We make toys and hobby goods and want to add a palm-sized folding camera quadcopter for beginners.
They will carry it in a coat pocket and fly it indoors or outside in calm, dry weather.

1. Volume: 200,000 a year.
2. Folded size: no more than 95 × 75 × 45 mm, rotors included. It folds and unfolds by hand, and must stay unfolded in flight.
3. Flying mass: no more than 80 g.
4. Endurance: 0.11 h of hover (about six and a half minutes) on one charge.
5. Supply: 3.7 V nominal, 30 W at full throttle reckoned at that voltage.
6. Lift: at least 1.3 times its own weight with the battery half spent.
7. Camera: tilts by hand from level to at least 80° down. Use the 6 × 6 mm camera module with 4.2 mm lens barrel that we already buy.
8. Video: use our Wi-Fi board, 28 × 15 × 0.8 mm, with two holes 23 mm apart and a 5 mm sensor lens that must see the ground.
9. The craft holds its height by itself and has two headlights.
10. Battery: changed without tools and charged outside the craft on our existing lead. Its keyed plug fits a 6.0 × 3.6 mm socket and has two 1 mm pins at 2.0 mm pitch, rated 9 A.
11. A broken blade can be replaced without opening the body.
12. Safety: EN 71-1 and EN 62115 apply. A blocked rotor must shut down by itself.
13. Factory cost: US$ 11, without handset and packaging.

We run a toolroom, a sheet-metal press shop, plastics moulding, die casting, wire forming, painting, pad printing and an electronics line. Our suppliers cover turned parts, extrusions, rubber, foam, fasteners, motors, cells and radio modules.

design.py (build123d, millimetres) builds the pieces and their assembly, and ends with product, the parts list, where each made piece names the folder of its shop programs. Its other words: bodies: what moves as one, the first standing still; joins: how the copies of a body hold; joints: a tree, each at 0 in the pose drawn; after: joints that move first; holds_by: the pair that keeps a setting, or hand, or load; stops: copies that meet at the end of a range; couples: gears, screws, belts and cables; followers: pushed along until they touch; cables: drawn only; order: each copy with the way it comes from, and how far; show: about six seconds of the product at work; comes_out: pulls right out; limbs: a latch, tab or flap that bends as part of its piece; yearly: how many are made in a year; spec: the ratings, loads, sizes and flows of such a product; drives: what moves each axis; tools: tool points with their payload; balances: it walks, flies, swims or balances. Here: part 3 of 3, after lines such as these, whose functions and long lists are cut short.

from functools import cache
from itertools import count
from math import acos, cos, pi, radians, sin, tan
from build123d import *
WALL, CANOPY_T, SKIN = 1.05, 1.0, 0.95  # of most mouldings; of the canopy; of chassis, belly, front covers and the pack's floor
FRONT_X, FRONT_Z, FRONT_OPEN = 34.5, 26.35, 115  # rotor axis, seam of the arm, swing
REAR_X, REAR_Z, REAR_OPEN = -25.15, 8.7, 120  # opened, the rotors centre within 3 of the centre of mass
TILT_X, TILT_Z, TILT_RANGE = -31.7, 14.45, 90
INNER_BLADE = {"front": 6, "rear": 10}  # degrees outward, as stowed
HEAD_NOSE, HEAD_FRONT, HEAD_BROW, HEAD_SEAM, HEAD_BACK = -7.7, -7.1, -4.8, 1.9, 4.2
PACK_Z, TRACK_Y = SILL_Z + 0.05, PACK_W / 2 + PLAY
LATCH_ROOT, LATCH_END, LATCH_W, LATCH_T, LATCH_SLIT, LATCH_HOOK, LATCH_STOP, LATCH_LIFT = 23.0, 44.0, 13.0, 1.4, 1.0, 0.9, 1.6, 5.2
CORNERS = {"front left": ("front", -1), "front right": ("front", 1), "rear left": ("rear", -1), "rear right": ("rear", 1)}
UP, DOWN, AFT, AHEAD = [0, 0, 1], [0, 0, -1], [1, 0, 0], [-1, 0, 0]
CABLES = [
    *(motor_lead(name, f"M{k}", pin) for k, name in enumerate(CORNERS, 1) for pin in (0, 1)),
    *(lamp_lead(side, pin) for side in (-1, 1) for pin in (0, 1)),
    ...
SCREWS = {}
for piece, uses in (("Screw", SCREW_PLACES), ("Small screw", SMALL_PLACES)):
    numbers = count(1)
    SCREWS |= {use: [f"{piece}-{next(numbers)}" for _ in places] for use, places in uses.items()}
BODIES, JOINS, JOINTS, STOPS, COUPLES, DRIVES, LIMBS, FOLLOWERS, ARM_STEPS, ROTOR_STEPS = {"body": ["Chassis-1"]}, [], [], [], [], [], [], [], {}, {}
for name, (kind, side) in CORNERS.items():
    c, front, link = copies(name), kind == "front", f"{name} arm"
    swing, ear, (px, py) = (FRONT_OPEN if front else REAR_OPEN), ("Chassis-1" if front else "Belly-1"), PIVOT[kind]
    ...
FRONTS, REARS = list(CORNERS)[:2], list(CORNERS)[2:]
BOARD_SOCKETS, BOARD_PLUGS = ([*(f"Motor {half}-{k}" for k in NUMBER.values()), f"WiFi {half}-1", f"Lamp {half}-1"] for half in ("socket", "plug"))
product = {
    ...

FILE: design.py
    "limbs": LIMBS + [
        {"name": "battery latch", "of": "Battery floor-1", "box": [[LATCH_ROOT + 0.1, -LATCH_W / 2 - 0.5, PACK_Z - 2], [LATCH_END + 1, LATCH_W / 2 + 0.5, PACK_Z + SKIN + 0.5]],
         "at": [LATCH_ROOT, 0, PACK_Z + SKIN / 2], "axis": [0, -1, 0], "range": [0, LATCH_LIFT]}],
    "followers": FOLLOWERS,  # each ridge is drawn as moulded, 0.4 into the flank of the notch that it presses on
    "drives": DRIVES,
    "tools": [{"on": "Camera lens-1", "at": [TILT_X + HEAD_FRONT, 0, TILT_Z], "payload_kg": 0}],
    "balances": True,
    "cables": CABLES,
    "order": [
        *ROTOR_STEPS.values(), *(step for steps in ARM_STEPS.values() for step in steps),
        {"group": "canopy", "steps": [{"put": ["Canopy-1"]}, {"put": ["Headlight-1", "Headlight-2"], "path": [[5.5, 0, 0], [0, 0, -12]]}, {"put": ["Barometer foam-1"], **below}]},
        {"group": "camera", "steps": [
            {"put": ["Camera shell-1"]}, {"put": ["Bezel-1"], "from": AHEAD, "travel": 5}, {"put": ["Camera module-1", "Camera lens-1"], "from": AFT, "travel": 15},
            {"put": ["Camera back-1"], "from": AFT, "travel": 10}, {"put": SCREWS["camera"], "from": AFT, "travel": 10},
            *({"put": [f"{piece}-{k}"], "from": [0, side, 0], "travel": 8} for k, side in ((1, -1), (2, 1)) for piece in ("Friction ring", "Cheek"))]},
        {"group": "belly", "steps": [{"put": ["Belly-1"]}, {"put": ["WiFi module-1"], **above}, {"put": SCREWS["wifi"], **above},
                                     {"put": ["@camera"], **above}, {"put": SCREWS["cheek"], **below}]},
        {"group": "battery", "steps": [{"put": ["Battery floor-1"]}, {"put": ["Cell-1", "Battery socket-1"], **above}, {"put": ["Battery case-1"], **above}]},
        {"group": "board", "steps": [{"put": ["Flight board-1"]}, {"put": BOARD_SOCKETS, **above}]},
        {"put": ["Chassis-1"]}, {"put": ["Battery plug-1"], **below},
        *({"put": [f"@{name} arm"], "from": DOWN, "travel": 30} for name in REARS),  # their leads go up the ducts, and then get their plugs
        {"put": ["@belly"], "from": DOWN, "travel": 25}, {"put": SCREWS["belly"], **below},
        {"put": ["@board"], **above}, {"put": SCREWS["board"], **above},  # then the battery plug's leads are soldered
        *({"put": [f"@{name} arm"], "from": UP, "travel": 35} for name in FRONTS),
        {"put": BOARD_PLUGS, **above},  # the canopy lies beside the craft, on the lamps' leads
        {"put": ["@canopy"], **above}, {"put": SCREWS["canopy"], "from": DOWN, "travel": 35},
        *({"put": [f"@{name} rotor"], **above} for name in FRONTS),
        {"put": ["@battery"], "from": AFT, "travel": 50}],
    "show": [
        {"move": {f"{name} fold": FRONT_OPEN for name in FRONTS}, "seconds": 1.0},
        {"move": {f"{name} fold": REAR_OPEN for name in REARS}, "seconds": 1.0},
        {"light": True, "move": {f"{name} blade {i + 1}": 90 + i * INNER_BLADE[kind] for name, (kind, _) in CORNERS.items() for i in (0, 1)}, "seconds": 0.8},
        {"move": {**{f"{name} rotor": 1800 for name in CORNERS}, "camera tilt": 60}, "seconds": 3.2, "steady": True}],
    "spec": {"grams": 60, "volts": 3.7, "watts": 30, "run_hours": 0.11},
}
